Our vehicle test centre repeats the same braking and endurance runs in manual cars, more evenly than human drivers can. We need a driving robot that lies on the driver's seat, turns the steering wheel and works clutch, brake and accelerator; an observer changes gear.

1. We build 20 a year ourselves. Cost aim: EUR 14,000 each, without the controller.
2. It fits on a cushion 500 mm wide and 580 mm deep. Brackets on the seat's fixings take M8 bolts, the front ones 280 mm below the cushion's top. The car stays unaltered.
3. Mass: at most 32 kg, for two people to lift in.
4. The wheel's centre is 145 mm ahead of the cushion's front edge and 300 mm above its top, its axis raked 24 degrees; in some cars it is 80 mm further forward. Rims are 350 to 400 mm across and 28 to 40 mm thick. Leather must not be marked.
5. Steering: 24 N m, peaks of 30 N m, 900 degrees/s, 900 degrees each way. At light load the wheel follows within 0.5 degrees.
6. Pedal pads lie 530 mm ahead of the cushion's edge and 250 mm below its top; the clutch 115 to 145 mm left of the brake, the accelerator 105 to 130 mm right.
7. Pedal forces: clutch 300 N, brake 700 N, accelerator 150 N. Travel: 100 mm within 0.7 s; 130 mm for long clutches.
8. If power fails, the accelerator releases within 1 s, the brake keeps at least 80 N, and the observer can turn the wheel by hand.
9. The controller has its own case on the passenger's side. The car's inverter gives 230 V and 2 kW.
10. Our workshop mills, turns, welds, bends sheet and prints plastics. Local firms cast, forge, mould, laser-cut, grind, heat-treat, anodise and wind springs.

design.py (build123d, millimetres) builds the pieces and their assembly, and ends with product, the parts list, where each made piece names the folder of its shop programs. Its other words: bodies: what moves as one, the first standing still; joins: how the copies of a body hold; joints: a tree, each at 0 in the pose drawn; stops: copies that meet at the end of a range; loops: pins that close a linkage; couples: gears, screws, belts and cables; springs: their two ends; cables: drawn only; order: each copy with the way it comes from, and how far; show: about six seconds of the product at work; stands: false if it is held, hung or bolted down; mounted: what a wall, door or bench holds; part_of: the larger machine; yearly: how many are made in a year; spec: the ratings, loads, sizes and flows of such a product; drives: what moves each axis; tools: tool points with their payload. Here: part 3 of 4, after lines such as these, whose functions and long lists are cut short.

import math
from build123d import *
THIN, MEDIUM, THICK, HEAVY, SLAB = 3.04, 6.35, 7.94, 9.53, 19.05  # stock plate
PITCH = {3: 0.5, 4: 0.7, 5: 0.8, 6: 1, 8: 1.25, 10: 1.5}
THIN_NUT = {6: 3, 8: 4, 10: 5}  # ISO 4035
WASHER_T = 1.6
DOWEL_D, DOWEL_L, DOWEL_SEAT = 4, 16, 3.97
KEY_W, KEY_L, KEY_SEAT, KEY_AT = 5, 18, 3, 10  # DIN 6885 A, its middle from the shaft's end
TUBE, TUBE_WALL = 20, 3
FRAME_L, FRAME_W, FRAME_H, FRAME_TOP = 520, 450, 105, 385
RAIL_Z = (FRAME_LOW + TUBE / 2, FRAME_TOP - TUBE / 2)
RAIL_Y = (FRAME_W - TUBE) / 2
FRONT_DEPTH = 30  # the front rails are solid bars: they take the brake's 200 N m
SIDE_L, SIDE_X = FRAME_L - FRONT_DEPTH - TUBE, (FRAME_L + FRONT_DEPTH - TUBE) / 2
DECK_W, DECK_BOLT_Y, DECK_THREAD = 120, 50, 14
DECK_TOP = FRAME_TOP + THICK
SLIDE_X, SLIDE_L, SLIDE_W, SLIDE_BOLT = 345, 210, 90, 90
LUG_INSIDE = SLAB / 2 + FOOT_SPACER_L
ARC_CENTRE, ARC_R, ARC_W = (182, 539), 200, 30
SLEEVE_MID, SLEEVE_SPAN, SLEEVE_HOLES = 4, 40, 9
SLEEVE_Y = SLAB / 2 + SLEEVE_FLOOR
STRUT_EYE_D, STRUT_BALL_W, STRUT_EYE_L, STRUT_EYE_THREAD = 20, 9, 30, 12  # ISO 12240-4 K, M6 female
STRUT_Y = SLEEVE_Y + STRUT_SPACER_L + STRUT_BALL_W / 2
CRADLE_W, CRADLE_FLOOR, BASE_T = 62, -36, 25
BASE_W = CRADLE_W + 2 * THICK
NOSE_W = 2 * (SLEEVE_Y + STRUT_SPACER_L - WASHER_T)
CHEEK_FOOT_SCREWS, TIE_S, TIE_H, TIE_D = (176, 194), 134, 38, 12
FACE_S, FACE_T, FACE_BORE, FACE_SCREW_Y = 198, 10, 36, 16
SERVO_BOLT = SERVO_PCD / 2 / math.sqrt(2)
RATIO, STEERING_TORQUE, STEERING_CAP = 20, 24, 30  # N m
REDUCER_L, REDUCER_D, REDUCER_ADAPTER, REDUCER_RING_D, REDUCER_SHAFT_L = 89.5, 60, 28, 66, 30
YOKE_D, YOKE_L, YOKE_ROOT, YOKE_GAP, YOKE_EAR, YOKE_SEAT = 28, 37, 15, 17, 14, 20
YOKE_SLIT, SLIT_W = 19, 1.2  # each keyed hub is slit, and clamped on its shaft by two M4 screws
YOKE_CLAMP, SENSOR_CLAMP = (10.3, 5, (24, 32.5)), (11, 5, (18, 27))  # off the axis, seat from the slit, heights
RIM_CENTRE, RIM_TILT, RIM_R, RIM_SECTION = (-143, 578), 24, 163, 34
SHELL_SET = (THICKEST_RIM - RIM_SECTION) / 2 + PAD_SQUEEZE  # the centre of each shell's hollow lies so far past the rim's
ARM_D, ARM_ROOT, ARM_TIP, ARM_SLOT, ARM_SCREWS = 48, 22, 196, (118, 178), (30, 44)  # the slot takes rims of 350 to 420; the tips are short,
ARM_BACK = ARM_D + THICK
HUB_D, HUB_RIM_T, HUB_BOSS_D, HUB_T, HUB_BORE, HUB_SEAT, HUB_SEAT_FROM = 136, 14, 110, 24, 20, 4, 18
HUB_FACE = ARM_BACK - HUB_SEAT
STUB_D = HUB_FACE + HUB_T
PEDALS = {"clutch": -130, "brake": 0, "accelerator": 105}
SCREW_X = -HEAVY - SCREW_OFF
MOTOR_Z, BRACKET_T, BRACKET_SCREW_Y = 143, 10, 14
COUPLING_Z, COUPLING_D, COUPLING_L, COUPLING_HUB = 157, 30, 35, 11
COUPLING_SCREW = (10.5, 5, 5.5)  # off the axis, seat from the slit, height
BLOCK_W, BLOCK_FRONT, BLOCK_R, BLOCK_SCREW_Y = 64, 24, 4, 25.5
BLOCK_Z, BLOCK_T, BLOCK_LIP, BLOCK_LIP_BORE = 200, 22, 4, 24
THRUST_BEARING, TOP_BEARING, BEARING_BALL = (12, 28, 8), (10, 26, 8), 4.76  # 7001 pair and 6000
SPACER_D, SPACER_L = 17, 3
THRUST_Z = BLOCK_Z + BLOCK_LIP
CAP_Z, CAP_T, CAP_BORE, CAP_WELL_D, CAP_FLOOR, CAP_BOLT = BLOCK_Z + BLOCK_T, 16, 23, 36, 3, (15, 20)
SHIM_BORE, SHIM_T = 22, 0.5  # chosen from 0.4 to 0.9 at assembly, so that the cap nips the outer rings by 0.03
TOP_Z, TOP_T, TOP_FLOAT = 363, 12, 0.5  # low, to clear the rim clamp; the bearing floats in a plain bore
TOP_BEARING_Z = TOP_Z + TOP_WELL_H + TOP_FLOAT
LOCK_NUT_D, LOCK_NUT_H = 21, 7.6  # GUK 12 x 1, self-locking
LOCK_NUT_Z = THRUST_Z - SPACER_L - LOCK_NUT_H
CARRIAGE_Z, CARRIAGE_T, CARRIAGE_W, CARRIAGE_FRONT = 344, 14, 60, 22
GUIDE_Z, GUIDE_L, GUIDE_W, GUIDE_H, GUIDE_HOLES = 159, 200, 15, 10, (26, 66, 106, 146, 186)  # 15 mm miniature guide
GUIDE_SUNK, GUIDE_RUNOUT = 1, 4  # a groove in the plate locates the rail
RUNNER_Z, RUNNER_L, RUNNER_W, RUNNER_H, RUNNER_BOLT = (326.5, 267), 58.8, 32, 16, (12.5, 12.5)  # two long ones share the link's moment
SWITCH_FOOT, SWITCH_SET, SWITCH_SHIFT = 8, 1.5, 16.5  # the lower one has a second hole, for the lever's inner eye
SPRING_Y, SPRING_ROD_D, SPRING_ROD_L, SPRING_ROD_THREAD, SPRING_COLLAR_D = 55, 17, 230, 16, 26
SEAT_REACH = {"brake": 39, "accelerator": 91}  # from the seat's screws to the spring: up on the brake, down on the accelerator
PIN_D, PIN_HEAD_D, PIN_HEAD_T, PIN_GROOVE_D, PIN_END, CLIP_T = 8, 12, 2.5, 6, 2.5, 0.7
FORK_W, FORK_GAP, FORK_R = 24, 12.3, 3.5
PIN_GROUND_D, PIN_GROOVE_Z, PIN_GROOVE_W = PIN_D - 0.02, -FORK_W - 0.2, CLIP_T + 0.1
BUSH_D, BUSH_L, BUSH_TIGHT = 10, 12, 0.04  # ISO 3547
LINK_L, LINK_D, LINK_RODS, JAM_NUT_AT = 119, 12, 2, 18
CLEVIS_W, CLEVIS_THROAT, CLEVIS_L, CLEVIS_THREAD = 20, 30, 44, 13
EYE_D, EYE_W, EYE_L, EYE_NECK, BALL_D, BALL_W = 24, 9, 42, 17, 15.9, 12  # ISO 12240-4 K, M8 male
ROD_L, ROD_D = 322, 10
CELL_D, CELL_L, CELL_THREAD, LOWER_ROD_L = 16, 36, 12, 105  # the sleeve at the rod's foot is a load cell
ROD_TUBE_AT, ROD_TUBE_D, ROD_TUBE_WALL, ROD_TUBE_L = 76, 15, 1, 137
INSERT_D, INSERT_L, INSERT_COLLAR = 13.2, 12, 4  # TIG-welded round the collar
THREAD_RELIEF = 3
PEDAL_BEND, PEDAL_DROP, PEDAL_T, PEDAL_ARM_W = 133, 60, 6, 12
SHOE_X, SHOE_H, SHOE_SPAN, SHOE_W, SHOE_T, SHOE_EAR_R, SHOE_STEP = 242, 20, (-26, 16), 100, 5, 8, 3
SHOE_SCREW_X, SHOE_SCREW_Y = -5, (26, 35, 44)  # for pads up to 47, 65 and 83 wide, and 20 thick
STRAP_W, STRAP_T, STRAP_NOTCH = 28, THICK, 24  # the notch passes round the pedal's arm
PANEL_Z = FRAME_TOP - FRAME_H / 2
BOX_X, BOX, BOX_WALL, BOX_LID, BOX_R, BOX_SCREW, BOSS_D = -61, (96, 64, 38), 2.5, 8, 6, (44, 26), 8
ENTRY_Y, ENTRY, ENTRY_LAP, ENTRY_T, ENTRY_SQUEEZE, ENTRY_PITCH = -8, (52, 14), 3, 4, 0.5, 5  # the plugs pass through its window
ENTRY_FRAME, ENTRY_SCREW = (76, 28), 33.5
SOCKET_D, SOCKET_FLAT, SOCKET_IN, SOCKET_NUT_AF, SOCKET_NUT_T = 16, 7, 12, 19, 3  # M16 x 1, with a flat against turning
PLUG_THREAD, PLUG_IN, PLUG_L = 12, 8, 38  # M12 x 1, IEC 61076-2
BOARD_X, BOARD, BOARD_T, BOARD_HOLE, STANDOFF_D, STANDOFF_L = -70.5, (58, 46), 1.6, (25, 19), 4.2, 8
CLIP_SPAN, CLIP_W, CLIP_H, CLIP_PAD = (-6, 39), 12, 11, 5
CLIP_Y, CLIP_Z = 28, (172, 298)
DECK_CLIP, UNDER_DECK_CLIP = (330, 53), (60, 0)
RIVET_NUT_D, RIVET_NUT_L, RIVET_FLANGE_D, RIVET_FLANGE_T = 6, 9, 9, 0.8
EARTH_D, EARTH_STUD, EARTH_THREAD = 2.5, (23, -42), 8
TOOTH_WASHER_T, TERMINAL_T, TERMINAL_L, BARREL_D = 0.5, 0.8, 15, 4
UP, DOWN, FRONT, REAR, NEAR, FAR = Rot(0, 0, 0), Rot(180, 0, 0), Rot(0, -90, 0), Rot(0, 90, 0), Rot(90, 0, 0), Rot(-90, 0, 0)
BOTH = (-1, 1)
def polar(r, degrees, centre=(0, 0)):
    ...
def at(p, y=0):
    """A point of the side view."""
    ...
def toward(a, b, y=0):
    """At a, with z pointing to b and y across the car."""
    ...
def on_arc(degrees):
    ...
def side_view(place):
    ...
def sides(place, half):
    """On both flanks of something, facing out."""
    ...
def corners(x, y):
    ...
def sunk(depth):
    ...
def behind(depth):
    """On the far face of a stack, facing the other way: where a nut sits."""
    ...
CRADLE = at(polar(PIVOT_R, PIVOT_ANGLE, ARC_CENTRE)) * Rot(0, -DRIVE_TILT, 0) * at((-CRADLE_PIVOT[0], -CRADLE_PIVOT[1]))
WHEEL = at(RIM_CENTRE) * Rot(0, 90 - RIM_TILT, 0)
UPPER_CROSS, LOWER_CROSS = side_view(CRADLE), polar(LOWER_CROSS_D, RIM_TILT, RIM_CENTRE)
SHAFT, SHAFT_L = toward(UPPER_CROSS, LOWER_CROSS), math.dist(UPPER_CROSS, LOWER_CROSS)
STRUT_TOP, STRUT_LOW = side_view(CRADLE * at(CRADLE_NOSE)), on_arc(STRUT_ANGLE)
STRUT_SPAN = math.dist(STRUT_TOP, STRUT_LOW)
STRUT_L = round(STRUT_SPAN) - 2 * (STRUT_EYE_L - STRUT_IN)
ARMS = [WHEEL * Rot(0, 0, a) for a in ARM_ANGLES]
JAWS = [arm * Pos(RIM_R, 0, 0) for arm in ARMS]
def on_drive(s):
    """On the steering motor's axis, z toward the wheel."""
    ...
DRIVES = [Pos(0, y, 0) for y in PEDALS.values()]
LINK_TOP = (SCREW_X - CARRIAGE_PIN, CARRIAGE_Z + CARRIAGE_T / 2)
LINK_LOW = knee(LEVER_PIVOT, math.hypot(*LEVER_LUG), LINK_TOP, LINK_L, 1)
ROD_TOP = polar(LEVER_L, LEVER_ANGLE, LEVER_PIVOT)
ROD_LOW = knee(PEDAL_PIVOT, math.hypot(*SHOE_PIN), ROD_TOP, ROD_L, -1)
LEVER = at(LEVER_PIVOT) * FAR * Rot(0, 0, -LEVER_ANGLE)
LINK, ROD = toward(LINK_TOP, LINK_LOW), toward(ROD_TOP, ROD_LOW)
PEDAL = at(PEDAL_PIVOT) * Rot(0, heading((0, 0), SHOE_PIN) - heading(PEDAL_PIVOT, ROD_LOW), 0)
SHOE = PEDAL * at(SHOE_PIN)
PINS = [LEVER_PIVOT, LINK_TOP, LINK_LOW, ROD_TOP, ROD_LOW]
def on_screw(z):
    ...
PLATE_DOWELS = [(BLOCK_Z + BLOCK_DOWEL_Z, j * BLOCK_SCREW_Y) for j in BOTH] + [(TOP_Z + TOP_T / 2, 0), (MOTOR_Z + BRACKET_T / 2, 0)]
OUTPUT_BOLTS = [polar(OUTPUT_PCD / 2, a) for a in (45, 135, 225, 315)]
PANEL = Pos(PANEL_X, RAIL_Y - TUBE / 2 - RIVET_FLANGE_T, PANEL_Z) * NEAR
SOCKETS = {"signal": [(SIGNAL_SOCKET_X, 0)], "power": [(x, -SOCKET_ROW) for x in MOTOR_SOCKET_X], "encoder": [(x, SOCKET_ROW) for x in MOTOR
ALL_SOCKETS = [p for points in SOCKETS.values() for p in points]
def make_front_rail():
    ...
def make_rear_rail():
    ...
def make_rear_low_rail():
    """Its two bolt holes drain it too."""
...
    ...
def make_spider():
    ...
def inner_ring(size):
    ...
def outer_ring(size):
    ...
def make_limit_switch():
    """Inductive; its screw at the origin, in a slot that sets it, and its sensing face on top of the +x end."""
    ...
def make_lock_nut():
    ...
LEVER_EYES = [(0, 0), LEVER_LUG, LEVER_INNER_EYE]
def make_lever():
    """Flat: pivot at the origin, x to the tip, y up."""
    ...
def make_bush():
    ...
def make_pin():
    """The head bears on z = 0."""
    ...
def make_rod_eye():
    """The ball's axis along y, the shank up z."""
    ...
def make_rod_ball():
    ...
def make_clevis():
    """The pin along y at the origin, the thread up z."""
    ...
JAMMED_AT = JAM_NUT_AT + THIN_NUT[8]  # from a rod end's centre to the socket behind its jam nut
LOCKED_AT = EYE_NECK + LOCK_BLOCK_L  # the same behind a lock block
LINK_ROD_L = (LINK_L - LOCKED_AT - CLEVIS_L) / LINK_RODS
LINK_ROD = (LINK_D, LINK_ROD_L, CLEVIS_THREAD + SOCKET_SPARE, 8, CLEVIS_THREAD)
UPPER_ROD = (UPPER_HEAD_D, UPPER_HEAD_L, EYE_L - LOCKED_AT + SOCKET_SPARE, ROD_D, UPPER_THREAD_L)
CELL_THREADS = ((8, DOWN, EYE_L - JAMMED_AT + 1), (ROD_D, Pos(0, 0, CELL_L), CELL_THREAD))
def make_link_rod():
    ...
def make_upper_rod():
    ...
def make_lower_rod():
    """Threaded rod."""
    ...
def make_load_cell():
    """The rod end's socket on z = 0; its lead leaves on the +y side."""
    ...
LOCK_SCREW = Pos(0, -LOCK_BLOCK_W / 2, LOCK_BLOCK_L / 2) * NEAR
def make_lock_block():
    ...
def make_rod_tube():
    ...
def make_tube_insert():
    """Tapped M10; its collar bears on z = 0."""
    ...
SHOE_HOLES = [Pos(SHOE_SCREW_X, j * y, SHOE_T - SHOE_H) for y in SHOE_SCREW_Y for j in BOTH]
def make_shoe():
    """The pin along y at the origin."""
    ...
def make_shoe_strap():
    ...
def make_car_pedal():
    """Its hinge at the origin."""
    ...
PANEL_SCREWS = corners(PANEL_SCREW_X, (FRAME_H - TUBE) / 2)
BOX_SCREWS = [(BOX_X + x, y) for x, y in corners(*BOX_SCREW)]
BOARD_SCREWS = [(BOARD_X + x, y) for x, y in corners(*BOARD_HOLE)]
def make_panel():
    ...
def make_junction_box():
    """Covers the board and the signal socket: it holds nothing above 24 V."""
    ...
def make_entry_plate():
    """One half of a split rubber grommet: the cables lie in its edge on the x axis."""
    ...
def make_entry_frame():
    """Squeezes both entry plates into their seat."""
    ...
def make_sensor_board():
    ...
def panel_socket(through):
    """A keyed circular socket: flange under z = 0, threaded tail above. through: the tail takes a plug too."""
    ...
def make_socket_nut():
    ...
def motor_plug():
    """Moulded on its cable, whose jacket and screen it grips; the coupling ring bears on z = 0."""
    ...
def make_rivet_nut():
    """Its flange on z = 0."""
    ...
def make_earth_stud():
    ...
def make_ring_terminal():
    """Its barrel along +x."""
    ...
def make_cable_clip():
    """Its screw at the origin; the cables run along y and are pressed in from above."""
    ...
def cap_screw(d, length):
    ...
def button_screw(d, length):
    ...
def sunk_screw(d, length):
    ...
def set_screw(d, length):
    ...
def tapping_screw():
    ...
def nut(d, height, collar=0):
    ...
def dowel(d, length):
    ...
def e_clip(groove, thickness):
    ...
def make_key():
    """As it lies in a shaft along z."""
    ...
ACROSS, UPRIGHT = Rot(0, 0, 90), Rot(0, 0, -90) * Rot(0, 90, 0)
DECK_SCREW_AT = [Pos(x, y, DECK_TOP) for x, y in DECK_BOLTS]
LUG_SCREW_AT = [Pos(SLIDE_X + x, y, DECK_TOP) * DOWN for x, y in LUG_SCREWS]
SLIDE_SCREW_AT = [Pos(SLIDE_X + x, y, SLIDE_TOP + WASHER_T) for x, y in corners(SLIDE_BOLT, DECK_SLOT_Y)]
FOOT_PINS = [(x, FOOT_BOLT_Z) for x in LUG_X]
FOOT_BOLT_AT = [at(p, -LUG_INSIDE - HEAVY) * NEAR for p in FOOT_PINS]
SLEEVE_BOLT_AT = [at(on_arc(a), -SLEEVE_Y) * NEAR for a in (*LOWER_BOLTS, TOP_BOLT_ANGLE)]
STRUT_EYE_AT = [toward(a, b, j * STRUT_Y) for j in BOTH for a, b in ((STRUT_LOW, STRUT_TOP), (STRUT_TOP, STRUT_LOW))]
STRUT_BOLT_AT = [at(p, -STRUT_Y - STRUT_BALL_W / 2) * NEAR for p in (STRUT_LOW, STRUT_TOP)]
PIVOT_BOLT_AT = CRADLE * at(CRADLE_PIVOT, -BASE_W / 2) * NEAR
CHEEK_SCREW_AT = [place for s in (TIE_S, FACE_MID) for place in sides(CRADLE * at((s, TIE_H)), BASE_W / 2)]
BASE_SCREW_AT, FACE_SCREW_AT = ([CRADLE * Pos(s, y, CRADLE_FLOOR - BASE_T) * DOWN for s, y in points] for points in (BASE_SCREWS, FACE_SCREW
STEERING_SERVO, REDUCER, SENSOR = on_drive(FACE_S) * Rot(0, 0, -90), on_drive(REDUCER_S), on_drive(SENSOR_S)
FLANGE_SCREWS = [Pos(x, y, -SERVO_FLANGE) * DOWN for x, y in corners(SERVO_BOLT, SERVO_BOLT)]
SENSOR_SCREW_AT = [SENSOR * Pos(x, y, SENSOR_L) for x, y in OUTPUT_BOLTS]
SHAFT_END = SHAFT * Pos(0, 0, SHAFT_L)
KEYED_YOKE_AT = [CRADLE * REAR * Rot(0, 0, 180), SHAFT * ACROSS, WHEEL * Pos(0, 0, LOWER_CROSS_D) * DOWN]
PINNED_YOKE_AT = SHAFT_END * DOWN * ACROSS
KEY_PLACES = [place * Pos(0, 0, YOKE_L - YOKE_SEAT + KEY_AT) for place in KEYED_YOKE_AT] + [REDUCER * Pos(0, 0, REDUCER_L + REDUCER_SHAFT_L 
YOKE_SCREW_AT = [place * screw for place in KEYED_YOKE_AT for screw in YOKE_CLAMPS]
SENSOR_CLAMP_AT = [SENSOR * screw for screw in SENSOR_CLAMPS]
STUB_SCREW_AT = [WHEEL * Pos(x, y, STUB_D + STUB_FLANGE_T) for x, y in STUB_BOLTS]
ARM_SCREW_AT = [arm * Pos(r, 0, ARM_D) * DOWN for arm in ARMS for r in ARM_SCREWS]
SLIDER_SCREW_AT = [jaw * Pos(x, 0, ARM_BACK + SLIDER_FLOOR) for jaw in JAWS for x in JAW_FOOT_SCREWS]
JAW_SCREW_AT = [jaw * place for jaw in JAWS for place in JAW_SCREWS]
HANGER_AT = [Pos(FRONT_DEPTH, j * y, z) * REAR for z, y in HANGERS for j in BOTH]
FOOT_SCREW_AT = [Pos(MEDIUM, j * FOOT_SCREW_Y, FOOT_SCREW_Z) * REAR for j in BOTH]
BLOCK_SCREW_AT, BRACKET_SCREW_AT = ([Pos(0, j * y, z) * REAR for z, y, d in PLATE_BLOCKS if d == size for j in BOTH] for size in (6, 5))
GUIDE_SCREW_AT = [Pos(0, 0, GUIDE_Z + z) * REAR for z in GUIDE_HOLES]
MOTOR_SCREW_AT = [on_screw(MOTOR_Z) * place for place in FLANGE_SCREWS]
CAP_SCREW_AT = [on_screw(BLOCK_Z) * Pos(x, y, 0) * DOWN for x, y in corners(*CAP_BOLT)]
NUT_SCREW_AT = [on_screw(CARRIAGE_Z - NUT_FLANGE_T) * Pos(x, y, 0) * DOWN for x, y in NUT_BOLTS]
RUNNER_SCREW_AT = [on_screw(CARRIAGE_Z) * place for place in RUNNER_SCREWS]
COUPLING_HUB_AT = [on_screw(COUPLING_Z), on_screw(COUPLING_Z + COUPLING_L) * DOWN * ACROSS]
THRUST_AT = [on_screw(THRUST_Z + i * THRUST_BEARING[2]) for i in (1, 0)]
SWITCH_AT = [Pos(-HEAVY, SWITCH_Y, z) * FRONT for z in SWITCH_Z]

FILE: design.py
PIN_AT = [at(p, -FORK_W / 2) * NEAR for p in PINS]
ROD_FOOT = toward(ROD_LOW, ROD_TOP)
INSERT_AT = [ROD * Pos(0, 0, ROD_TUBE_AT) * DOWN, ROD * Pos(0, 0, ROD_TUBE_AT + ROD_TUBE_L)]
SHOE_SCREW_AT = [SHOE * place for place in SHOE_HOLES[2:4]]
LOCK_BLOCK_AT = [place * Pos(0, 0, EYE_NECK) for place in (LINK, ROD)]
CELL_AT = ROD_FOOT * Pos(0, 0, JAMMED_AT)

# on the brake and the accelerator
SPRING_AT = {name: Pos(SCREW_X, PEDALS[name] + SPRING_Y, 0) for name in SEAT_REACH}
SPRING_LUG_AT = [Pos(SCREW_X, PEDALS[name] + CARRIAGE_W / 2, SPRING_ROD_TOP) * ACROSS for name in SEAT_REACH]
SEAT_AT = [Pos(SCREW_X, PEDALS[name] + BLOCK_W / 2, SEAT_SCREW_Z) * ACROSS * flip * sunk(MEDIUM + reach) for (name, reach), flip in zip(SEAT_REACH.items(), (DOWN, UP))]
SHELF_SCREW_AT = [place * screw for lug, seat, reach in zip(SPRING_LUG_AT, SEAT_AT, SEAT_REACH.values()) for place, height in ((lug, CARRIAGE_T / 2), (seat, reach)) for screw in shelf_screws(height)]
SPRING_COLLAR_AT = SPRING_AT["brake"] * Pos(0, 0, SPRING_ENDS["brake"][0] - THIN)

CLIP_AT = [drive * Pos(-HEAVY, CLIP_Y, z) * FRONT * ACROSS for drive in DRIVES for z in CLIP_Z] + [Pos(*DECK_CLIP, DECK_TOP) * ACROSS, Pos(*UNDER_DECK_CLIP, FRAME_TOP) * DOWN]
PANEL_SCREW_AT = [PANEL * Pos(x, y, THIN) for x, y in PANEL_SCREWS]
ENTRY_AT = PANEL * Pos(BOARD_X, ENTRY_Y, THIN + BOX[2])
BOX_SCREW_AT = [PANEL * Pos(x, y, 0) * DOWN for x, y in BOX_SCREWS] + [ENTRY_AT * Pos(i * ENTRY_SCREW, 0, THIN) for i in BOTH]
SOCKET_AT = {name: [PANEL * Pos(x, y, 0) for x, y in points] for name, points in SOCKETS.items()}
BOARD_SCREW_AT = [PANEL * Pos(x, y, STANDOFF_L + BOARD_T) for x, y in BOARD_SCREWS]
EARTH_AT = [PANEL * Pos(*EARTH_STUD, THIN), Pos(FRONT_DEPTH, DECK_BOLT_Y, RAIL_Z[0]) * REAR]
TERMINAL_AT = [EARTH_AT[k] * Pos(0, 0, TOOTH_WASHER_T + layer * TERMINAL_T) * Rot(0, 0, a) for k, layer, a in ((0, 0, 0), (0, 1, 180), (1, 0, 180))]


def each(piece, *places):
    """Copies in all three pedal drives."""
    return [drive * place * piece for drive in DRIVES for place in places]


def every(piece, places, shift=UP):
    return [place * shift * piece for place in places]


if __name__ == "__main__":
    washer, on_washer = spacer(12, 6.4, WASHER_T), Pos(0, 0, WASHER_T)
    lock_nut_6, lock_nut_8 = nut(6, 5.2, 1.8), nut(8, 6.8, 2.4)
    servo_case, servo_rotor = make_servo_case(), make_servo_rotor()
    assembly = Compound(children=[
        *every(make_front_rail(), [Pos(FRONT_DEPTH / 2, 0, z) for z in RAIL_Z], ACROSS),  # Front rail
        Pos(FRAME_L - TUBE / 2, 0, RAIL_Z[1]) * ACROSS * make_rear_rail(),  # Rear rail-1
        Pos(FRAME_L - TUBE / 2, 0, RAIL_Z[0]) * ACROSS * make_rear_low_rail(),  # Rear low rail-1
        *every(make_side_rail(), [Pos(SIDE_X, -RAIL_Y, z) for z in RAIL_Z]),  # Side rail
        *every(make_panel_rail(), [Pos(SIDE_X, RAIL_Y, z) for z in RAIL_Z]),  # Panel rail
        *every(make_front_post(), [Pos(TUBE / 2, j * RAIL_Y, PANEL_Z) for j in BOTH], UPRIGHT),  # Front post
        *every(make_rear_post(), [Pos(FRAME_L - TUBE / 2, j * RAIL_Y, PANEL_Z - TUBE / 2) for j in BOTH], UPRIGHT),  # Rear post
        Pos(0, 0, FRAME_TOP) * make_deck(),  # Deck-1
        *every(sunk_screw(6, 20), DECK_SCREW_AT),  # Deck screw

        Pos(SLIDE_X, 0, DECK_TOP) * make_slide_plate(),  # Slide plate-1
        *every(make_nut_bar(), [Pos(SLIDE_X + i * SLIDE_BOLT, 0, FRAME_TOP - THICK) for i in BOTH]),  # Nut bar
        *every(washer, SLIDE_SCREW_AT, sunk(WASHER_T)),  # Slide washer
        *every(button_screw(6, 25), SLIDE_SCREW_AT),  # Slide screw
        *every(make_column_lug(), [at(p, y) for p in FOOT_PINS for y in (-LUG_INSIDE, LUG_INSIDE + HEAVY)], NEAR),  # Column lug
        *every(sunk_screw(5, 16), LUG_SCREW_AT),  # Lug screw
        *every(make_foot_spacer(), [place for p in FOOT_PINS for place in sides(at(p), SLAB / 2)]),  # Foot spacer
        *every(cap_screw(8, 75), FOOT_BOLT_AT),  # Foot bolt
        *every(lock_nut_8, FOOT_BOLT_AT, behind(2 * (LUG_INSIDE + HEAVY))),  # Foot nut
        at(ARC_CENTRE, SLAB / 2) * NEAR * make_lower_arc(),  # Lower arc-1
        at(ARC_CENTRE, SLAB / 2) * NEAR * make_upper_arc(),  # Upper arc-1
        *every(make_sleeve_half(), sides(at(on_arc(SLEEVE_MID)) * Rot(0, -SLEEVE_MID, 0), SLEEVE_Y), DOWN),  # Sleeve half
        *every(button_screw(6, 50), SLEEVE_BOLT_AT),  # Sleeve bolt
        *every(washer, SLEEVE_BOLT_AT, behind(2 * SLEEVE_Y)),  # Sleeve washer
        *every(lock_nut_6, SLEEVE_BOLT_AT, behind(2 * SLEEVE_Y + WASHER_T)),  # Sleeve nut
        *every(make_strut_spacer(), sides(at(STRUT_LOW), SLEEVE_Y)),  # Strut spacer
        *every(washer, sides(at(STRUT_TOP), NOSE_W / 2)),  # Strut washer
        *every(make_strut(), STRUT_EYE_AT[::2], Pos(0, 0, (STRUT_SPAN - STRUT_L) / 2)),  # Strut
        *every(make_strut_eye(), STRUT_EYE_AT),  # Strut eye
        *every(nut(6, THIN_NUT[6]), STRUT_EYE_AT, Pos(0, 0, STRUT_EYE_L)),  # Strut jam nut
        *every(cap_screw(6, 80), STRUT_BOLT_AT),  # Strut bolt
        *every(lock_nut_6, STRUT_BOLT_AT, behind(2 * STRUT_Y + STRUT_BALL_W)),  # Strut nut

        CRADLE * make_cradle_base(),  # Cradle base-1
        PIVOT_BOLT_AT * cap_screw(8, 90),  # Pivot bolt-1
        PIVOT_BOLT_AT * behind((BASE_W + SLAB) / 2) * make_pivot_sleeve(),  # Pivot sleeve-1
        PIVOT_BOLT_AT * behind((BASE_W + SLAB) / 2 + PIVOT_SLEEVE_L) * lock_nut_8,  # Pivot nut-1
        *every(make_cheek(), [CRADLE * Pos(0, y, 0) for y in (-CRADLE_W / 2, BASE_W / 2)], NEAR),  # Cheek
        CRADLE * at((TIE_S, TIE_H), CRADLE_W / 2) * NEAR * make_tie_bar(),  # Tie bar-1
        on_drive(FACE_S) * make_face_plate(),  # Face plate-1
        *every(button_screw(5, 16), CHEEK_SCREW_AT),  # Cheek screw
        *every(cap_screw(4, 35), BASE_SCREW_AT),  # Base screw
        *every(cap_screw(5, 35), FACE_SCREW_AT),  # Face screw
        *every(servo_case, [drive * on_screw(MOTOR_Z) for drive in DRIVES] + [STEERING_SERVO]),  # Servo case
        *every(servo_rotor, [drive * on_screw(MOTOR_Z) for drive in DRIVES] + [STEERING_SERVO]),  # Servo rotor
        *every(cap_screw(5, 25), [STEERING_SERVO * place for place in FLANGE_SCREWS]),  # Reducer screw
        REDUCER * make_reducer_housing(),  # Reducer housing-1
        REDUCER * make_reducer_input(),  # Reducer input-1
        REDUCER * INPUT_CLAMP * cap_screw(4, 12),  # Input screw-1
        REDUCER * make_reducer_output(),  # Reducer output-1
        SENSOR * make_sensor_housing(),  # Sensor housing-1
        SENSOR * make_sensor_shaft(),  # Sensor shaft-1
        *every(cap_screw(4, 50), SENSOR_SCREW_AT),  # Sensor screw
        *every(cap_screw(4, 12), SENSOR_CLAMP_AT),  # Sensor clamp screw

        *every(make_keyed_yoke(), KEYED_YOKE_AT),  # Keyed yoke
        PINNED_YOKE_AT * make_pinned_yoke(),  # Pinned yoke-1
        *every(make_cross(), [SHAFT, SHAFT_END]),  # Cross
        *every(make_key(), KEY_PLACES),  # Key
        *every(cap_screw(4, 12), YOKE_SCREW_AT),  # Yoke screw
        KEYED_YOKE_AT[1] * Pos(0, 0, YOKE_L - YOKE_SEAT) * make_spline_shaft(),  # Spline shaft-1
        SHAFT * Pos(0, 0, SLEEVE_MOUTH) * make_spline_sleeve(),  # Spline sleeve-1
        PINNED_YOKE_AT * YOKE_PIN * sunk(YOKE_D) * make_cross_pin(),  # Cross pin-1

        WHEEL * Pos(0, 0, STUB_D) * make_hub_stub(),  # Hub stub-1
        *every(button_screw(6, 20), STUB_SCREW_AT),  # Stub screw

        WHEEL * Pos(0, 0, HUB_FACE) * make_hub(),  # Hub-1
        *every(make_arm(), ARMS, Pos(0, 0, ARM_D)),  # Arm
        *every(button_screw(6, 20), ARM_SCREW_AT),  # Arm screw
        *every(make_tip_buffer(), ARMS, Pos(ARM_TIP, 0, ARM_D + THICK / 2) * REAR),  # Tip buffer
        *every(make_slider(), JAWS, Pos(0, 0, ARM_BACK)),  # Slider
        *every(button_screw(6, 25), SLIDER_SCREW_AT),  # Slider screw
        *every(make_jaw(), JAWS),  # Jaw
        *every(make_pressure_block(), JAWS),  # Pressure block
        *every(cap_screw(5, 30), JAW_SCREW_AT),  # Jaw screw
        *every(make_rim_pad(), [jaw * Rot(0, 0, a) for jaw in JAWS for a in (180, 0)], Pos(-SHELL_SET, 0, 0) * NEAR),  # Rim pad
        WHEEL * make_wheel_rim(),  # Wheel rim-1

        *each(make_pedal_plate(), FRONT),  # Pedal plate
        *each(washer, *HANGER_AT),  # Hanger washer
        *each(cap_screw(6, 40), *[place * on_washer for place in HANGER_AT]),  # Hanger screw
        *each(make_foot(), Pos(MEDIUM, 0, 0) * Rot(0, 0, 180)),  # Foot
        *each(washer, *FOOT_SCREW_AT),  # Foot washer
        *each(button_screw(6, 16), *[place * on_washer for place in FOOT_SCREW_AT]),  # Foot screw
        *each(dowel(DOWEL_D, DOWEL_L), *[Pos(DOWEL_L / 2 - HEAVY, y, z) * FRONT for z, y in PLATE_DOWELS]),  # Dowel
        *each(sunk_screw(6, 20), *BLOCK_SCREW_AT),  # Block screw
        *each(make_motor_bracket(), on_screw(MOTOR_Z)),  # Motor bracket
        *each(sunk_screw(5, 20), *BRACKET_SCREW_AT),  # Bracket screw
        *each(cap_screw(5, 16), *MOTOR_SCREW_AT),  # Motor screw
        *each(make_motor_hub(), COUPLING_HUB_AT[0]),  # Motor hub
        *each(make_spider(), on_screw(COUPLING_Z + COUPLING_HUB)),  # Spider
        *each(make_screw_hub(), COUPLING_HUB_AT[1]),  # Screw hub
        *each(cap_screw(3, 12), *[place * COUPLING_CLAMP for place in COUPLING_HUB_AT]),  # Coupling screw
        *each(make_bearing_block(), on_screw(BLOCK_Z)),  # Bearing block
        *each(make_pivot_cap(), on_screw(CAP_Z)),  # Pivot cap
        *each(cap_screw(5, 35), *CAP_SCREW_AT),  # Cap screw
        *each(inner_ring(THRUST_BEARING), *THRUST_AT),  # Thrust inner ring
        *each(outer_ring(THRUST_BEARING), *THRUST_AT),  # Thrust outer ring
        *each(spacer(THRUST_BEARING[1] - 0.1, SHIM_BORE, SHIM_T), on_screw(THRUST_Z + 2 * THRUST_BEARING[2])),  # Shim
        *each(make_bearing_spacer(), on_screw(SCREW_SHOULDER - SPACER_L), on_screw(THRUST_Z - SPACER_L)),  # Bearing spacer
        *each(make_lock_nut(), on_screw(LOCK_NUT_Z)),  # Lock nut
        *each(make_ball_screw(), on_screw(0)),  # Ball screw
        *each(make_ball_nut(), on_screw(CARRIAGE_Z)),  # Ball nut
        *each(cap_screw(5, 20), *NUT_SCREW_AT),  # Nut screw
        *each(make_carriage(), on_screw(CARRIAGE_Z)),  # Carriage
        *each(make_buffer(), on_screw(CAP_Z + CAP_FLOOR), on_screw(CARRIAGE_Z + CARRIAGE_T)),  # Buffer
        *each(make_guide_rail(), Pos(GUIDE_SUNK - HEAVY, 0, GUIDE_Z)),  # Guide rail
        *each(cap_screw(4, 14), *GUIDE_SCREW_AT),  # Guide screw
        *each(make_guide_runner(), *[Pos(GUIDE_SUNK - HEAVY, 0, z) for z in RUNNER_Z]),  # Guide runner
        *each(cap_screw(3, 16), *RUNNER_SCREW_AT),  # Runner screw
        *each(make_top_block(), on_screw(TOP_Z)),  # Top block
        *each(inner_ring(TOP_BEARING), on_screw(TOP_BEARING_Z)),  # Top inner ring
        *each(outer_ring(TOP_BEARING), on_screw(TOP_BEARING_Z)),  # Top outer ring
        *each(e_clip(8, 1), on_screw(SCREW_CLIP_Z)),  # Screw clip
        *each(make_limit_switch(), *SWITCH_AT),  # Limit switch
        *each(cap_screw(3, 16), *[place * Pos(0, 0, SWITCH_FOOT) for place in SWITCH_AT]),  # Switch screw

        *every(make_spring_lug(), SPRING_LUG_AT),  # Spring lug
        *every(make_spring_seat(), SEAT_AT),  # Spring seat
        *every(button_screw(5, 16), SHELF_SCREW_AT),  # Shelf screw
        *every(make_spring_rod(), SPRING_AT.values(), Pos(0, 0, SPRING_ROD_TOP - SPRING_ROD_L)),  # Spring rod
        *every(cap_screw(6, 20), SPRING_AT.values(), Pos(0, 0, CARRIAGE_Z)),  # Spring rod screw
        SPRING_AT["brake"] * Pos(0, 0, SPRING_ENDS["brake"][0]) * make_brake_spring(),  # Brake spring-1
        SPRING_AT["accelerator"] * Pos(0, 0, SPRING_ENDS["accelerator"][0]) * make_accelerator_spring(),  # Accelerator spring-1
        SPRING_COLLAR_AT * make_spring_collar(),  # Spring collar-1
        SPRING_COLLAR_AT * DOWN * cap_screw(6, 16),  # Collar screw-1

        *each(make_lever(), LEVER),  # Lever
        *each(make_bush(), *[LEVER * Pos(x, y, -BUSH_L / 2) for x, y in LEVER_EYES]),  # Bush
        *each(make_pin(), *PIN_AT),  # Pin
        *each(e_clip(PIN_GROOVE_D, CLIP_T), *[place * Pos(0, 0, PIN_GROOVE_Z - (PIN_GROOVE_W + CLIP_T) / 2) for place in PIN_AT]),  # Pin clip
        *each(make_rod_eye(), LINK, ROD, ROD_FOOT),  # Rod eye
        *each(make_rod_ball(), LINK * NEAR, ROD * NEAR, ROD_FOOT * NEAR),  # Rod ball
        *each(nut(8, THIN_NUT[8]), ROD_FOOT * Pos(0, 0, JAM_NUT_AT)),  # Eye jam nut
        *each(make_link_rod(), *[LINK * Pos(0, 0, LOCKED_AT + i * LINK_ROD_L) for i in range(LINK_RODS)]),  # Link rod
        *each(make_clevis(), toward(LINK_LOW, LINK_TOP)),  # Clevis
        *each(make_lock_block(), *LOCK_BLOCK_AT),  # Lock block
        *each(set_screw(5, 6), *[place * LOCK_SCREW for place in LOCK_BLOCK_AT]),  # Lock screw
        *each(make_upper_rod(), ROD * Pos(0, 0, LOCKED_AT)),  # Upper rod
        *each(make_rod_tube(), ROD * Pos(0, 0, ROD_TUBE_AT)),  # Rod tube
        *each(make_tube_insert(), *INSERT_AT),  # Tube insert
        *each(nut(ROD_D, THIN_NUT[ROD_D]), *[place * Pos(0, 0, INSERT_COLLAR) for place in INSERT_AT], CELL_AT * Pos(0, 0, CELL_L)),  # Rod jam nut
        *each(make_lower_rod(), CELL_AT * Pos(0, 0, CELL_L - CELL_THREAD + 1 + LOWER_ROD_L)),  # Lower rod
        *each(make_load_cell(), CELL_AT),  # Load cell
        *each(make_shoe(), SHOE),  # Shoe
        *each(make_shoe_strap(), SHOE * Pos(SHOE_SCREW_X, 0, -SHOE_H - PEDAL_T - STRAP_T)),  # Shoe strap
        *each(cap_screw(5, 30), *SHOE_SCREW_AT),  # Shoe screw
        *each(make_car_pedal(), PEDAL),  # Car pedal

        PANEL * make_panel(),  # Panel-1
        *every(make_rivet_nut(), PANEL_SCREW_AT, sunk(THIN + RIVET_FLANGE_T)),  # Rivet nut
        *every(button_screw(4, 12), PANEL_SCREW_AT),  # Panel screw
        EARTH_AT[0] * sunk(THIN) * make_earth_stud(),  # Earth stud-1
        *every(spacer(8, 4.3, TOOTH_WASHER_T), EARTH_AT),  # Tooth washer
        *every(make_ring_terminal(), TERMINAL_AT),  # Ring terminal
        TERMINAL_AT[1] * Pos(0, 0, TERMINAL_T) * nut(4, 3.2, 1.8),  # Earth nut-1
        TERMINAL_AT[2] * Pos(0, 0, TERMINAL_T) * button_screw(4, 8),  # Earth screw-1
        PANEL * Pos(BOX_X, 0, THIN) * make_junction_box(),  # Junction box-1
        *every(tapping_screw(), BOX_SCREW_AT),  # Box screw
        *every(make_entry_plate(), [ENTRY_AT * Rot(0, 0, a) for a in (0, 180)], sunk(ENTRY_T - ENTRY_SQUEEZE)),  # Entry plate
        ENTRY_AT * make_entry_frame(),  # Entry frame-1
        *every(spacer(STANDOFF_D, 3, STANDOFF_L), [PANEL * Pos(x, y, 0) for x, y in BOARD_SCREWS]),  # Standoff
        PANEL * Pos(BOARD_X, 0, STANDOFF_L) * make_sensor_board(),  # Sensor board-1
        *every(button_screw(3, 6), BOARD_SCREW_AT),  # Board screw
        *every(panel_socket(False), SOCKET_AT["signal"]),  # Signal socket
        *every(panel_socket(True), SOCKET_AT["power"]),  # Power socket
        *every(panel_socket(True), SOCKET_AT["encoder"]),  # Encoder socket
        *every(make_socket_nut(), [PANEL * Pos(x, y, THIN) for x, y in ALL_SOCKETS]),  # Socket nut
        *every(motor_plug(), SOCKET_AT["power"], Pos(0, 0, SOCKET_IN)),  # Power plug
        *every(motor_plug(), SOCKET_AT["encoder"], Pos(0, 0, SOCKET_IN)),  # Encoder plug
        *every(make_cable_clip(), CLIP_AT),  # Cable clip
        *every(button_screw(4, 12), CLIP_AT, Pos(0, 0, CLIP_PAD)),  # Clip screw
    ])


# ================================================================ the product
X, Y, Z = [1, 0, 0], [0, 1, 0], [0, 0, 1]
AHEAD, LEFT, BELOW = [-1, 0, 0], [0, -1, 0], [0, 0, -1]
ALUMINIUM, STRONG, STAINLESS, TOUGH = "aluminium 6061-T6", "aluminium 7075-T6", "stainless steel 303", "alloy steel 42CrMo4"
CLEAR_ANODISED, BLACK_ANODISED, BROWN_ANODISED = "aluminium", "#1c1c1e anodised aluminium", "#46282a anodised aluminium"


def spot(place, x=0, y=0, z=0):
    return list((place * Pos(x, y, z)).position)


def way(place, x=0, y=0, z=1):
    return [round(b - a, 6) for a, b in zip(spot(place), spot(place, x, y, z))]


def against(direction):
    return [-v for v in direction]


def copies(name, count, k=0):
    """The k-th run of so many copies."""
    return [f"{name}-{k * count + i + 1}" for i in range(count)]


def thread(d, place, length, male=False, pitch=None):
    return {"male": male, "d": d, "pitch": pitch or PITCH[d], "from": spot(place), "to": spot(place, z=-length)}


def socket_rod_threads(head_d, head_l, depth, d, thread_l):
    return [thread(8, DOWN, depth), thread(d, Pos(0, 0, head_l + thread_l), thread_l - THREAD_RELIEF, male=True)]


def made(name, material=ALUMINIUM, finish=CLEAR_ANODISED, **more):
    return {name: {"folder": name.lower().replace(" ", "_"), "material": material, "finish": finish, **more}}


def standard(size, *names, finish="blackened steel"):
    return {name: {"bought": size, "finish": finish} for name in names}


def unit(what, name, finish, grams, material="steel", **more):
    return {name: {"bought": what, "finish": finish, "material": material, "grams": grams, **more}}


SERVO = "AC servo motor 60 mm, 230 V 400 W, 1.3 N m, 3000 rpm, 17-bit multi-turn absolute encoder without battery, thermal protector in the winding"
GEARBOX = "planetary reducer 60 mm, two stages, 20:1, 30 N m, backlash 8 arcmin, IP54"
TORQUE_SENSOR = "rotary torque sensor 50 N m with clamp hub, 24 V 1 W"
CROSS_JOINT = "universal joint DIN 808, 28 x 74, needle bearings, clamp hubs bored to order"
BALL_SPLINE = "telescopic ball spline shaft 15 / 22, preloaded, 30 N m, 34 stroke with end stop, ends machined"
COUPLING = "jaw coupling 30 x 35 with clamp hubs, bores 14 and 10"
BALL_SCREW = "ball screw 16 x 5 with flange nut and wipers, ends machined"
GUIDE = "miniature linear guide 15 mm, two long runners of 9.1 kN static, rail 200 tapped from below"
ANGULAR = "angular contact ball bearing 7001, 12 x 28 x 8, sealed"
ROD_END = "rod end M8 male, ISO 12240-4 K"
SOCKET_THREADS = [thread(SOCKET_D, Pos(0, 0, SOCKET_IN), SOCKET_IN, male=True, pitch=1), thread(PLUG_THREAD, Pos(0, 0, SOCKET_IN), PLUG_IN + 1, pitch=1)]
PLUG_THREADS = [thread(PLUG_THREAD, UP, PLUG_IN, male=True, pitch=1)]

pieces = {
    **made("Front rail"), **made("Rear rail"), **made("Rear low rail"), **made("Side rail"), **made("Panel rail"), **made("Front post"), **made("Rear post"),
    **made("Deck"), **made("Slide plate"), **made("Nut bar", "mild steel S235", "zinc steel"), **made("Column lug"), **made("Foot spacer"),
    **made("Lower arc"), **made("Upper arc"), **made("Sleeve half", finish="#9c2230 anodised aluminium"),
    **made("Strut spacer"), **made("Strut", STAINLESS, "stainless steel"),
    **made("Cradle base"), **made("Pivot sleeve", STAINLESS, "stainless steel"), **made("Cheek"), **made("Tie bar"), **made("Face plate"),
    **made("Hub stub", TOUGH, "blackened steel"),
    **made("Hub"), **made("Arm", finish="#d8b890 anodised aluminium"), **made("Slider"), **made("Jaw"), **made("Pressure block"), **made("Rim pad", "rubber NBR", "black rubber"),
    **made("Tip buffer", "rubber NBR", "black rubber"),
    **made("Pedal plate", STRONG), **made("Foot", "aluminium 6063-T6"), **made("Motor bracket", finish=BLACK_ANODISED),
    **made("Bearing block", finish=BROWN_ANODISED), **made("Top block", finish=BROWN_ANODISED), **made("Pivot cap"), **made("Carriage", STRONG),
    **made("Bearing spacer", TOUGH, "blackened steel"), **made("Buffer", "rubber NBR", "black rubber"),
    **made("Spring lug", "aluminium 6063-T6"), **made("Spring seat", "aluminium 6063-T6"), **made("Spring rod", finish=BLACK_ANODISED), **made("Spring collar", "mild steel S235", "blackened steel"),
    **made("Brake spring", "spring steel", "blackened steel"), **made("Accelerator spring", "spring steel", "blackened steel"),
    **made("Lever", STRONG), **made("Pin", "steel C45", "blackened steel"), **made("Clevis"), **made("Lock block"),
    **made("Link rod", STAINLESS, "stainless steel", threads=socket_rod_threads(*LINK_ROD)),
    **made("Upper rod", STAINLESS, "stainless steel", threads=socket_rod_threads(*UPPER_ROD)),
    **made("Rod tube", "stainless steel 304", "stainless steel"),
    **made("Tube insert", "stainless steel 304", "stainless steel", threads=[thread(ROD_D, Pos(0, 0, INSERT_COLLAR), INSERT_COLLAR + INSERT_L)]),
    **made("Shoe", finish=BLACK_ANODISED), **made("Shoe strap", "mild steel S235", "blackened steel"),
    **made("Panel", "aluminium 5052-H32"), **made("Junction box", "PA12", "light grey plastic"), **made("Entry plate", "rubber NBR", "black rubber"),
    **made("Entry frame", "aluminium 5052-H32"), **made("Sensor board", "FR4", "green"), **made("Cable clip", "PA12", "black plastic"),

    **unit(SERVO, "Servo case", "#262624 paint", 900, "aluminium"), **unit(SERVO, "Servo rotor", "steel", 300),
    **unit(GEARBOX, "Reducer housing", "#8e8e90 paint", 700, threads=[thread(5, Pos(x, y, 0) * DOWN, 11) for x, y in corners(SERVO_BOLT, SERVO_BOLT)] + [thread(4, Pos(x, y, REDUCER_L), 10) for x, y in OUTPUT_BOLTS]),
    **unit(GEARBOX, "Reducer input", "steel", 120, threads=[thread(4, INPUT_CLAMP * sunk(5.6), 8)]), **unit(GEARBOX, "Reducer output", "steel", 380),
    **unit(TORQUE_SENSOR, "Sensor housing", "#8e8e90 paint", 240, "aluminium"), **unit(TORQUE_SENSOR, "Sensor shaft", "steel", 180, threads=[thread(4, screw * sunk(SENSOR_CLAMP[1] + SLIT_W / 2), 8) for screw in SENSOR_CLAMPS]),
    **unit(BALL_SPLINE, "Spline shaft", "blackened steel", 115), **unit(BALL_SPLINE, "Spline sleeve", "blackened steel", 135),
    **unit(CROSS_JOINT, "Keyed yoke", "blackened steel", 85, threads=[thread(4, screw * sunk(YOKE_CLAMP[1] + SLIT_W / 2), 8) for screw in YOKE_CLAMPS]),
    **unit(CROSS_JOINT, "Pinned yoke", "blackened steel", 70), **unit(CROSS_JOINT, "Cross", "blackened steel", 30),
    **unit(f"parallel key DIN 6885 A {KEY_W} x {KEY_W} x {KEY_L}", "Key", "steel", 3.3),
    **unit(COUPLING, "Motor hub", "#c01820 anodised aluminium", 20, "aluminium", threads=[thread(3, COUPLING_CLAMP * sunk(COUPLING_SCREW[1] + 0.6), 8)]),
    **unit(COUPLING, "Screw hub", "#c01820 anodised aluminium", 22, "aluminium", threads=[thread(3, COUPLING_CLAMP * sunk(COUPLING_SCREW[1] + 0.6), 8)]),
    **unit(COUPLING, "Spider", "#c01820 plastic", 5, "TPU"),
    **unit(BALL_SCREW, "Ball screw", "blackened steel", 260, threads=[thread(12, Pos(0, 0, THRUST_Z - 1), THRUST_Z - LOCK_NUT_Z, male=True, pitch=1)]),
    **unit("self-locking bearing nut GUK 12 x 1", "Lock nut", "zinc steel", 11, threads=[thread(12, Pos(0, 0, LOCK_NUT_H), LOCK_NUT_H, pitch=1)]),
    **unit(BALL_SCREW, "Ball nut", "#8c7c50 paint", 170),
    **unit(GUIDE, "Guide rail", "steel", 200, threads=[thread(4, Pos(0, 0, z) * REAR, 7.5) for z in GUIDE_HOLES]),
    **unit(GUIDE, "Guide runner", "steel", 92, threads=[thread(3, Pos(-RUNNER_H, y, z) * FRONT, 5.5) for y, z in corners(*RUNNER_BOLT)]),
    **unit(ANGULAR, "Thrust inner ring", "steel", 7), **unit(ANGULAR, "Thrust outer ring", "steel", 15),
    **standard("BEARING 6000", "Top inner ring", "Top outer ring", finish="steel"),
    **unit(ROD_END, "Rod eye", "blackened steel", 28, threads=[thread(8, Pos(0, 0, EYE_L), EYE_L - EYE_NECK, male=True)]), **unit(ROD_END, "Rod ball", "steel", 10),
    **unit("rod end M6 female, ISO 12240-4 K", "Strut eye", "blackened steel", 25, threads=[thread(6, Pos(0, 0, STRUT_EYE_L), STRUT_EYE_THREAD)]),
    **unit("wrapped bush ISO 3547, 8 x 10 x 12, steel-backed bronze and PTFE, 60 MPa oscillating", "Bush", "bronze", 2.5, "bronze"),
    **unit("shim ring DIN 988, 22 x 28 x 0.5", "Shim", "steel", 0.9),
    **unit("in-line load cell 16 x 36, 2 kN, M8 and M10, amplifier in its lead, 24 V 20 mA", "Load cell", "stainless steel", 42, "stainless steel", threads=[thread(*sizes) for sizes in CELL_THREADS]),
    **unit("spring pin ISO 8752, 5 x 28", "Cross pin", "blackened steel", 2.7, "spring steel"),
    **unit("blind rivet nut M4, flat head", "Rivet nut", "aluminium", 0.5, "aluminium", threads=[thread(4, Pos(0, 0, RIVET_FLANGE_T), RIVET_FLANGE_T + RIVET_NUT_L)]),
    **unit("toothed lock washer DIN 6797 A 4.3", "Tooth washer", "zinc steel", 0.1), **unit("crimp ring terminal M4, 1.5 mm2", "Ring terminal", "tin", 0.7, "copper"),
    **unit("inductive limit switch for all metals, range 2.5 mm, 24 V 10 mA, PNP, normally closed", "Limit switch", "black plastic", 6, "PBT-GF30"),
    **unit("keyed circular panel socket, 14-pole, 30 V 1.5 A", "Signal socket", "nickel", 15, "brass", threads=SOCKET_THREADS[:1]),
    **unit("M12 panel feed-through socket, S-coded, 3-pole and earth, shielded, 630 V 12 A", "Power socket", "nickel", 22, "brass", threads=SOCKET_THREADS),
    **unit("M12 panel feed-through socket, A-coded, 8-pole, shielded, 30 V 2 A", "Encoder socket", "nickel", 22, "brass", threads=SOCKET_THREADS),
    **unit("moulded M12 plug with strain relief, S-coded, shielded, 630 V 12 A", "Power plug", "black plastic", 20, "brass", threads=PLUG_THREADS),
    **unit("moulded M12 plug with strain relief, A-coded, shielded, 30 V 2 A", "Encoder plug", "black plastic", 18, "brass", threads=PLUG_THREADS),
    **unit("lock nut M16 x 1", "Socket nut", "nickel", 3, "brass", threads=[thread(SOCKET_D, Pos(0, 0, SOCKET_NUT_T), SOCKET_NUT_T, pitch=1)]),

    # the test car's own parts, which the robot works on
    **unit("car steering wheel rim, 360 mm", "Wheel rim", "#a03c50 plastic", 700, "PVC", prop=True),
    **unit("car pedal", "Car pedal", "black paint", 300, prop=True),

    **standard("ISO10642 M6x20", "Deck screw", "Block screw"), **standard("ISO10642 M5x16", "Lug screw"),
    **standard("ISO10642 M5x20", "Bracket screw"), **standard("ISO4762 M4x14", "Guide screw"), **standard(f"ROD M{ROD_D}x{LOWER_ROD_L}", "Lower rod", finish="stainless steel"),
    **standard("ISO7380 M6x16", "Foot screw"), **standard("ISO7380 M6x20", "Stub screw", "Arm screw"), **standard("ISO7380 M6x25", "Slide screw", "Slider screw"),
    **standard("ISO7380 M6x50", "Sleeve bolt"), **standard("ISO7380 M5x16", "Cheek screw", "Shelf screw"), **standard("ISO7380 M4x12", "Panel screw", "Clip screw"),
    **standard("ISO4762 M6x20", "Spring rod screw"), **standard("ISO4762 M6x16", "Collar screw"), **standard("ISO7380 M3x6", "Board screw"),
    **standard("STUD M4x12", "Earth stud", finish="zinc steel"), **standard("ISO10511 M4", "Earth nut", finish="zinc steel"), **standard("ISO7380 M4x8", "Earth screw", finish="zinc steel"),
    **standard("ISO4762 M8x75", "Foot bolt"), **standard("ISO4762 M8x90", "Pivot bolt"), **standard("ISO4762 M6x80", "Strut bolt"), **standard("ISO4762 M6x40", "Hanger screw"),
    **standard("ISO4762 M5x16", "Motor screw"), **standard("ISO4762 M5x20", "Nut screw"), **standard("ISO4762 M5x30", "Jaw screw", "Shoe screw"), **standard("ISO4762 M5x25", "Reducer screw"),
    **standard("ISO4762 M5x35", "Face screw", "Cap screw"), **standard("ISO4762 M4x12", "Input screw", "Sensor clamp screw", "Yoke screw"), **standard("ISO4762 M4x35", "Base screw"), **standard("ISO4762 M4x50", "Sensor screw"),
    **standard("ISO4762 M3x12", "Coupling screw"), **standard("ISO4762 M3x16", "Switch screw", "Runner screw"),
    **standard("ISO4026 M5x6", "Lock screw"), **standard("TAPPING 2.9x9.5", "Box screw"),
    **standard("ISO7040 M6", "Sleeve nut", "Strut nut", finish="zinc steel"), **standard("ISO7040 M8", "Foot nut", "Pivot nut", finish="zinc steel"),
    **standard("ISO4035 M6", "Strut jam nut"), **standard("ISO4035 M8", "Eye jam nut"),
    **standard("ISO4035 M10", "Rod jam nut"),
    **standard("ISO7089 M6", "Hanger washer", "Foot washer", "Strut washer", "Slide washer", "Sleeve washer", finish="zinc steel"), **standard("ISO2338 4x16", "Dowel", finish="steel"),
    **standard("DIN6799 6", "Pin clip"), **standard("DIN6799 8", "Screw clip"), **standard("STANDOFF M3x8", "Standoff", finish="zinc steel"),
}
pieces["Clevis"]["threads"] = [thread(8, Pos(0, 0, CLEVIS_L), CLEVIS_L - CLEVIS_THROAT)]


def put(names, direction=None, travel=40):
    step = {"put": [names] if isinstance(names, str) else list(names)}
    return {**step, "from": direction, "travel": travel} if direction else step


def group(name, *steps):
    return {"group": name, "steps": list(steps)}


def driven(name, places, travel=40, k=0):
    """Screws or nuts, each along its own axis; those that point the same way go in together."""
    by_way = {}
    for copy, place in zip(copies(name, len(places), k), places):
        by_way.setdefault(tuple(way(place)), []).append(copy)
    return [put(names, list(direction), travel) for direction, names in by_way.items()]


def hinge(name, on, moves, p, y=0, axis=Y, **more):
    return {"name": name, "type": "hinge", "on": on, "moves": moves, "at": [p[0], y, p[1]], "axis": axis, **more}


# ---------------------------------------------------------------- steering
DRIVE_WAY, SHAFT_WAY, WHEEL_WAY, CRADLE_UP = way(REDUCER), way(SHAFT), way(WHEEL), way(CRADLE)
bodies = {
    "frame": [],
    "steering rotor": ["Servo rotor-4", "Reducer input-1", "Input screw-1"],
    "steering output": ["Reducer output-1", "Key-4", "Sensor shaft-1", *copies("Sensor clamp screw", 2), "Key-1", "Keyed yoke-1", *copies("Yoke screw", 2)],
    "upper cross": ["Cross-1"],
    "spline shaft": ["Keyed yoke-2", "Key-2", *copies("Yoke screw", 2, 1), "Spline shaft-1"],
    "spline sleeve": ["Spline sleeve-1", "Cross pin-1", "Pinned yoke-1"],
    "lower cross": ["Cross-2"],
    "wheel": ["Keyed yoke-3", "Key-3", *copies("Yoke screw", 2, 2), "Hub stub-1", "Hub-1", "Wheel rim-1",
              *[copy for name, count in (("Stub screw", 3), ("Arm", 3), ("Arm screw", 6), ("Tip buffer", 3), ("Slider", 3), ("Slider screw", 6), ("Jaw", 3), ("Pressure block", 3), ("Jaw screw", 12), ("Rim pad", 6)) for copy in copies(name, count)]],
}
joints = [
    hinge("steering", "frame", "steering output", UPPER_CROSS, axis=DRIVE_WAY, range=[-900, 900]),
    hinge("steering rotor", "frame", "steering rotor", side_view(STEERING_SERVO), axis=DRIVE_WAY),
    hinge("upper cross", "steering output", "upper cross", UPPER_CROSS),
    hinge("upper yoke", "upper cross", "spline shaft", UPPER_CROSS, axis=way(SHAFT, 1, 0, 0)),
    {"name": "spline", "type": "slide", "on": "spline shaft", "moves": "spline sleeve", "at": spot(SHAFT, z=SHAFT_L / 2), "axis": SHAFT_WAY, "range": SPLINE_RANGE},
    hinge("lower cross", "spline sleeve", "lower cross", LOWER_CROSS, axis=way(SHAFT, 1, 0, 0)),
    hinge("wheel", "frame", "wheel", polar(HUB_FACE + HUB_SEAT, RIM_TILT, RIM_CENTRE), axis=against(WHEEL_WAY), hosted=True),
]
loops = [{"between": ["lower cross", "wheel"], "at": spot(SHAFT_END, y=j * (YOKE_GAP + YOKE_D) / 4), "axis": Y} for j in BOTH]
couples = [{"follows": "steering rotor", "drive": "steering", "ratio": RATIO, "between": ["Reducer input-1", "Reducer output-1"], "unit": True}]
drives = [{"joint": "steering", "by": ["Servo case-4", "Servo rotor-4"], "rated": STEERING_TORQUE, "peak": STEERING_CAP, "speed": 900, "brake": False}]
stops = [{"joint": "spline", "at": end, "between": ["Spline shaft-1", "Spline sleeve-1"]} for end in SPLINE_RANGE]

# TIG welds
joins = [[a, b, "weld"] for a, b in (
    ("Front rail-1", "Side rail-1"), ("Front rail-1", "Panel rail-1"), ("Front rail-2", "Side rail-2"), ("Front rail-2", "Panel rail-2"),
    *[(rail, post) for rail in copies("Front rail", 2) for post in copies("Front post", 2)],
    *[(rail, post) for rail in ("Rear rail-1", "Rear low rail-1") for post in copies("Rear post", 2)],
    ("Side rail-1", "Rear post-1"), ("Panel rail-1", "Rear post-2"), ("Side rail-2", "Rear rail-1"), ("Panel rail-2", "Rear rail-1"))]
joins += [[hub, shaft, "clamp"] for hub, shaft in (("Reducer input-1", "Servo rotor-4"), ("Sensor shaft-1", "Reducer output-1"), *zip(copies("Keyed yoke", 3), ("Sensor shaft-1", "Spline shaft-1", "Hub stub-1")))]
joins += [["Cross pin-1", "Spline sleeve-1", "press"], ["Cross pin-1", "Pinned yoke-1", "press"]]
joins += [[clinched, "Panel-1", "press"] for clinched in (*copies("Standoff", 4), "Earth stud-1")]
joins += [[rivet_nut, f"Panel rail-{k % 2 + 1}", "crimp"] for k, rivet_nut in enumerate(copies("Rivet nut", 4))]
for k in range(len(ARMS)):
    inner_pad, outer_pad = copies("Rim pad", 2, k)
    joins += [[inner_pad, f"Jaw-{k + 1}", "glue"], [outer_pad, f"Pressure block-{k + 1}", "glue"], [f"Tip buffer-{k + 1}", f"Arm-{k + 1}", "glue"]]

frame_order = [
    group("frame", put("Front rail-1"), put(copies("Front post", 2), Z), put("Front rail-2", Z), put(copies("Side rail", 2) + copies("Panel rail", 2), X),
          put("Rear low rail-1", X), put(copies("Rear post", 2), X), put("Rear rail-1", Z)),
    put("@frame"), put(copies("Rivet nut", 4), LEFT), put("Tooth washer-2", X), put("Ring terminal-3", X), put("Earth screw-1", X),
    group("panel", put("Panel-1"), put([*copies("Standoff", 4), "Earth stud-1"], Y, 20), put("Sensor board-1", LEFT), *driven("Board screw", BOARD_SCREW_AT),
          put(["Signal socket-1", *copies("Power socket", 4), *copies("Encoder socket", 4)], Y), put(copies("Socket nut", len(ALL_SOCKETS)), LEFT),
          *[put(copy, LEFT) for copy in ("Tooth washer-1", *copies("Ring terminal", 2), "Earth nut-1")]),
    put("@panel", LEFT), *driven("Panel screw", PANEL_SCREW_AT, 70),
]

# Last of all the leads are plugged in; the sensors' plugs pass through the box's window first.
wiring_order = [
    put(copies("Power plug", 4) + copies("Encoder plug", 4), LEFT), put("Junction box-1", LEFT),
    put("Entry plate-1", LEFT), put("Entry plate-2", LEFT), put("Entry frame-1", LEFT), *driven("Box screw", BOX_SCREW_AT),
]

steering_order = [
    put("Deck-1", Z), *driven("Deck screw", DECK_SCREW_AT),
    put("Cable clip-7", Z), put("Clip screw-7", Z), put("Cable clip-8", BELOW), put("Clip screw-8", BELOW),
    group("column", put("Slide plate-1"), put(copies("Column lug", 4), Z), *driven("Lug screw", LUG_SCREW_AT), put("Lower arc-1", Z), put(copies("Foot spacer", 4), Z),
          *driven("Foot bolt", FOOT_BOLT_AT, 80), put(copies("Foot nut", 2), Y),
          put("Sleeve half-2", Y), put("Upper arc-1", LEFT), put("Sleeve half-1", LEFT), *driven("Sleeve bolt", SLEEVE_BOLT_AT, 55), put(copies("Sleeve washer", 3), Y), put(copies("Sleeve nut", 3), Y)),
    put("@column", Z), put(copies("Nut bar", 2), BELOW, 20), put(copies("Slide washer", 4), Z), *driven("Slide screw", SLIDE_SCREW_AT),
    group("steering drive", put(["Reducer housing-1", "Reducer input-1", "Reducer output-1"]), put("Face plate-1", against(DRIVE_WAY)),
          put(["Servo case-4", "Servo rotor-4"], against(DRIVE_WAY)), put(copies("Reducer screw", 4), against(DRIVE_WAY), 110), put("Input screw-1", way(REDUCER * INPUT_CLAMP)),
          put("Key-4", CRADLE_UP), put(["Sensor housing-1", "Sensor shaft-1"], DRIVE_WAY), *driven("Sensor screw", SENSOR_SCREW_AT, 60), *driven("Sensor clamp screw", SENSOR_CLAMP_AT),
          put("Cradle base-1", against(CRADLE_UP)), *driven("Face screw", FACE_SCREW_AT), put("Cheek-1", LEFT), put("Cheek-2", Y), put("Tie bar-1", CRADLE_UP),
          *driven("Cheek screw", CHEEK_SCREW_AT), *driven("Base screw", BASE_SCREW_AT)),
    put("@steering drive", CRADLE_UP, 60), put("Pivot bolt-1", LEFT, 100), put("Pivot sleeve-1", Y), put("Pivot nut-1", Y),
    *[step for k, direction in enumerate((LEFT, Y)) for step in (
        group(f"strut {k + 1}", put(f"Strut-{k + 1}"), *driven("Strut jam nut", [place * DOWN for place in STRUT_EYE_AT[2 * k:2 * k + 2]], k=k), *driven("Strut eye", [place * DOWN for place in STRUT_EYE_AT[2 * k:2 * k + 2]], k=k)),
        put([f"Strut spacer-{k + 1}", f"Strut washer-{k + 1}"], direction), put(f"@strut {k + 1}", direction))],
    *driven("Strut bolt", STRUT_BOLT_AT, 90), put(copies("Strut nut", 2), Y),
    group("upper joint", put(["Keyed yoke-1", "Cross-1", "Keyed yoke-2"])),
    group("spline", put(["Spline shaft-1", "Spline sleeve-1"]), put("Key-2", way(KEYED_YOKE_AT[1], 1, 0, 0))),
    put("Key-1", CRADLE_UP), put("@upper joint", DRIVE_WAY), *driven("Yoke screw", YOKE_SCREW_AT[:2]), put("@spline", SHAFT_WAY), *driven("Yoke screw", YOKE_SCREW_AT[2:4], k=1),
    group("lower joint", put(["Pinned yoke-1", "Cross-2", "Keyed yoke-3"])), put("@lower joint", SHAFT_WAY), put("Cross pin-1", LEFT),
    group("spider", put("Hub-1"), put(copies("Arm", 3), against(WHEEL_WAY)), *driven("Arm screw", ARM_SCREW_AT), *driven("Tip buffer", [arm * REAR for arm in ARMS]),
          put("Hub stub-1", WHEEL_WAY), *driven("Stub screw", STUB_SCREW_AT), put("Key-3", way(WHEEL, 1, 0, 0))),
    *[group(f"{name} {k + 1}", put(f"{name.capitalize()}-{k + 1}"), put(f"Rim pad-{2 * k + 1 + (side < 0)}", way(jaw, side, 0, 0))) for k, jaw in enumerate(JAWS) for name, side in (("jaw", 1), ("pressure block", -1))],
    group("clamp", put("Wheel rim-1"), *[put(f"@{name} {k + 1}", way(jaw, side, 0, 0), 60) for k, jaw in enumerate(JAWS) for name, side in (("jaw", -1), ("pressure block", 1))],
          *driven("Jaw screw", JAW_SCREW_AT), put("@spider", WHEEL_WAY), put(copies("Slider", 3), WHEEL_WAY), *driven("Slider screw", SLIDER_SCREW_AT)),
    {"put": ["@clamp"], "path": [[-22 * v for v in WHEEL_WAY], [-150, 0, 20]]}, *driven("Yoke screw", YOKE_SCREW_AT[4:], k=2),
]

# ---------------------------------------------------------------- pedals
drive_order, linkage_order, springs = [], [], []
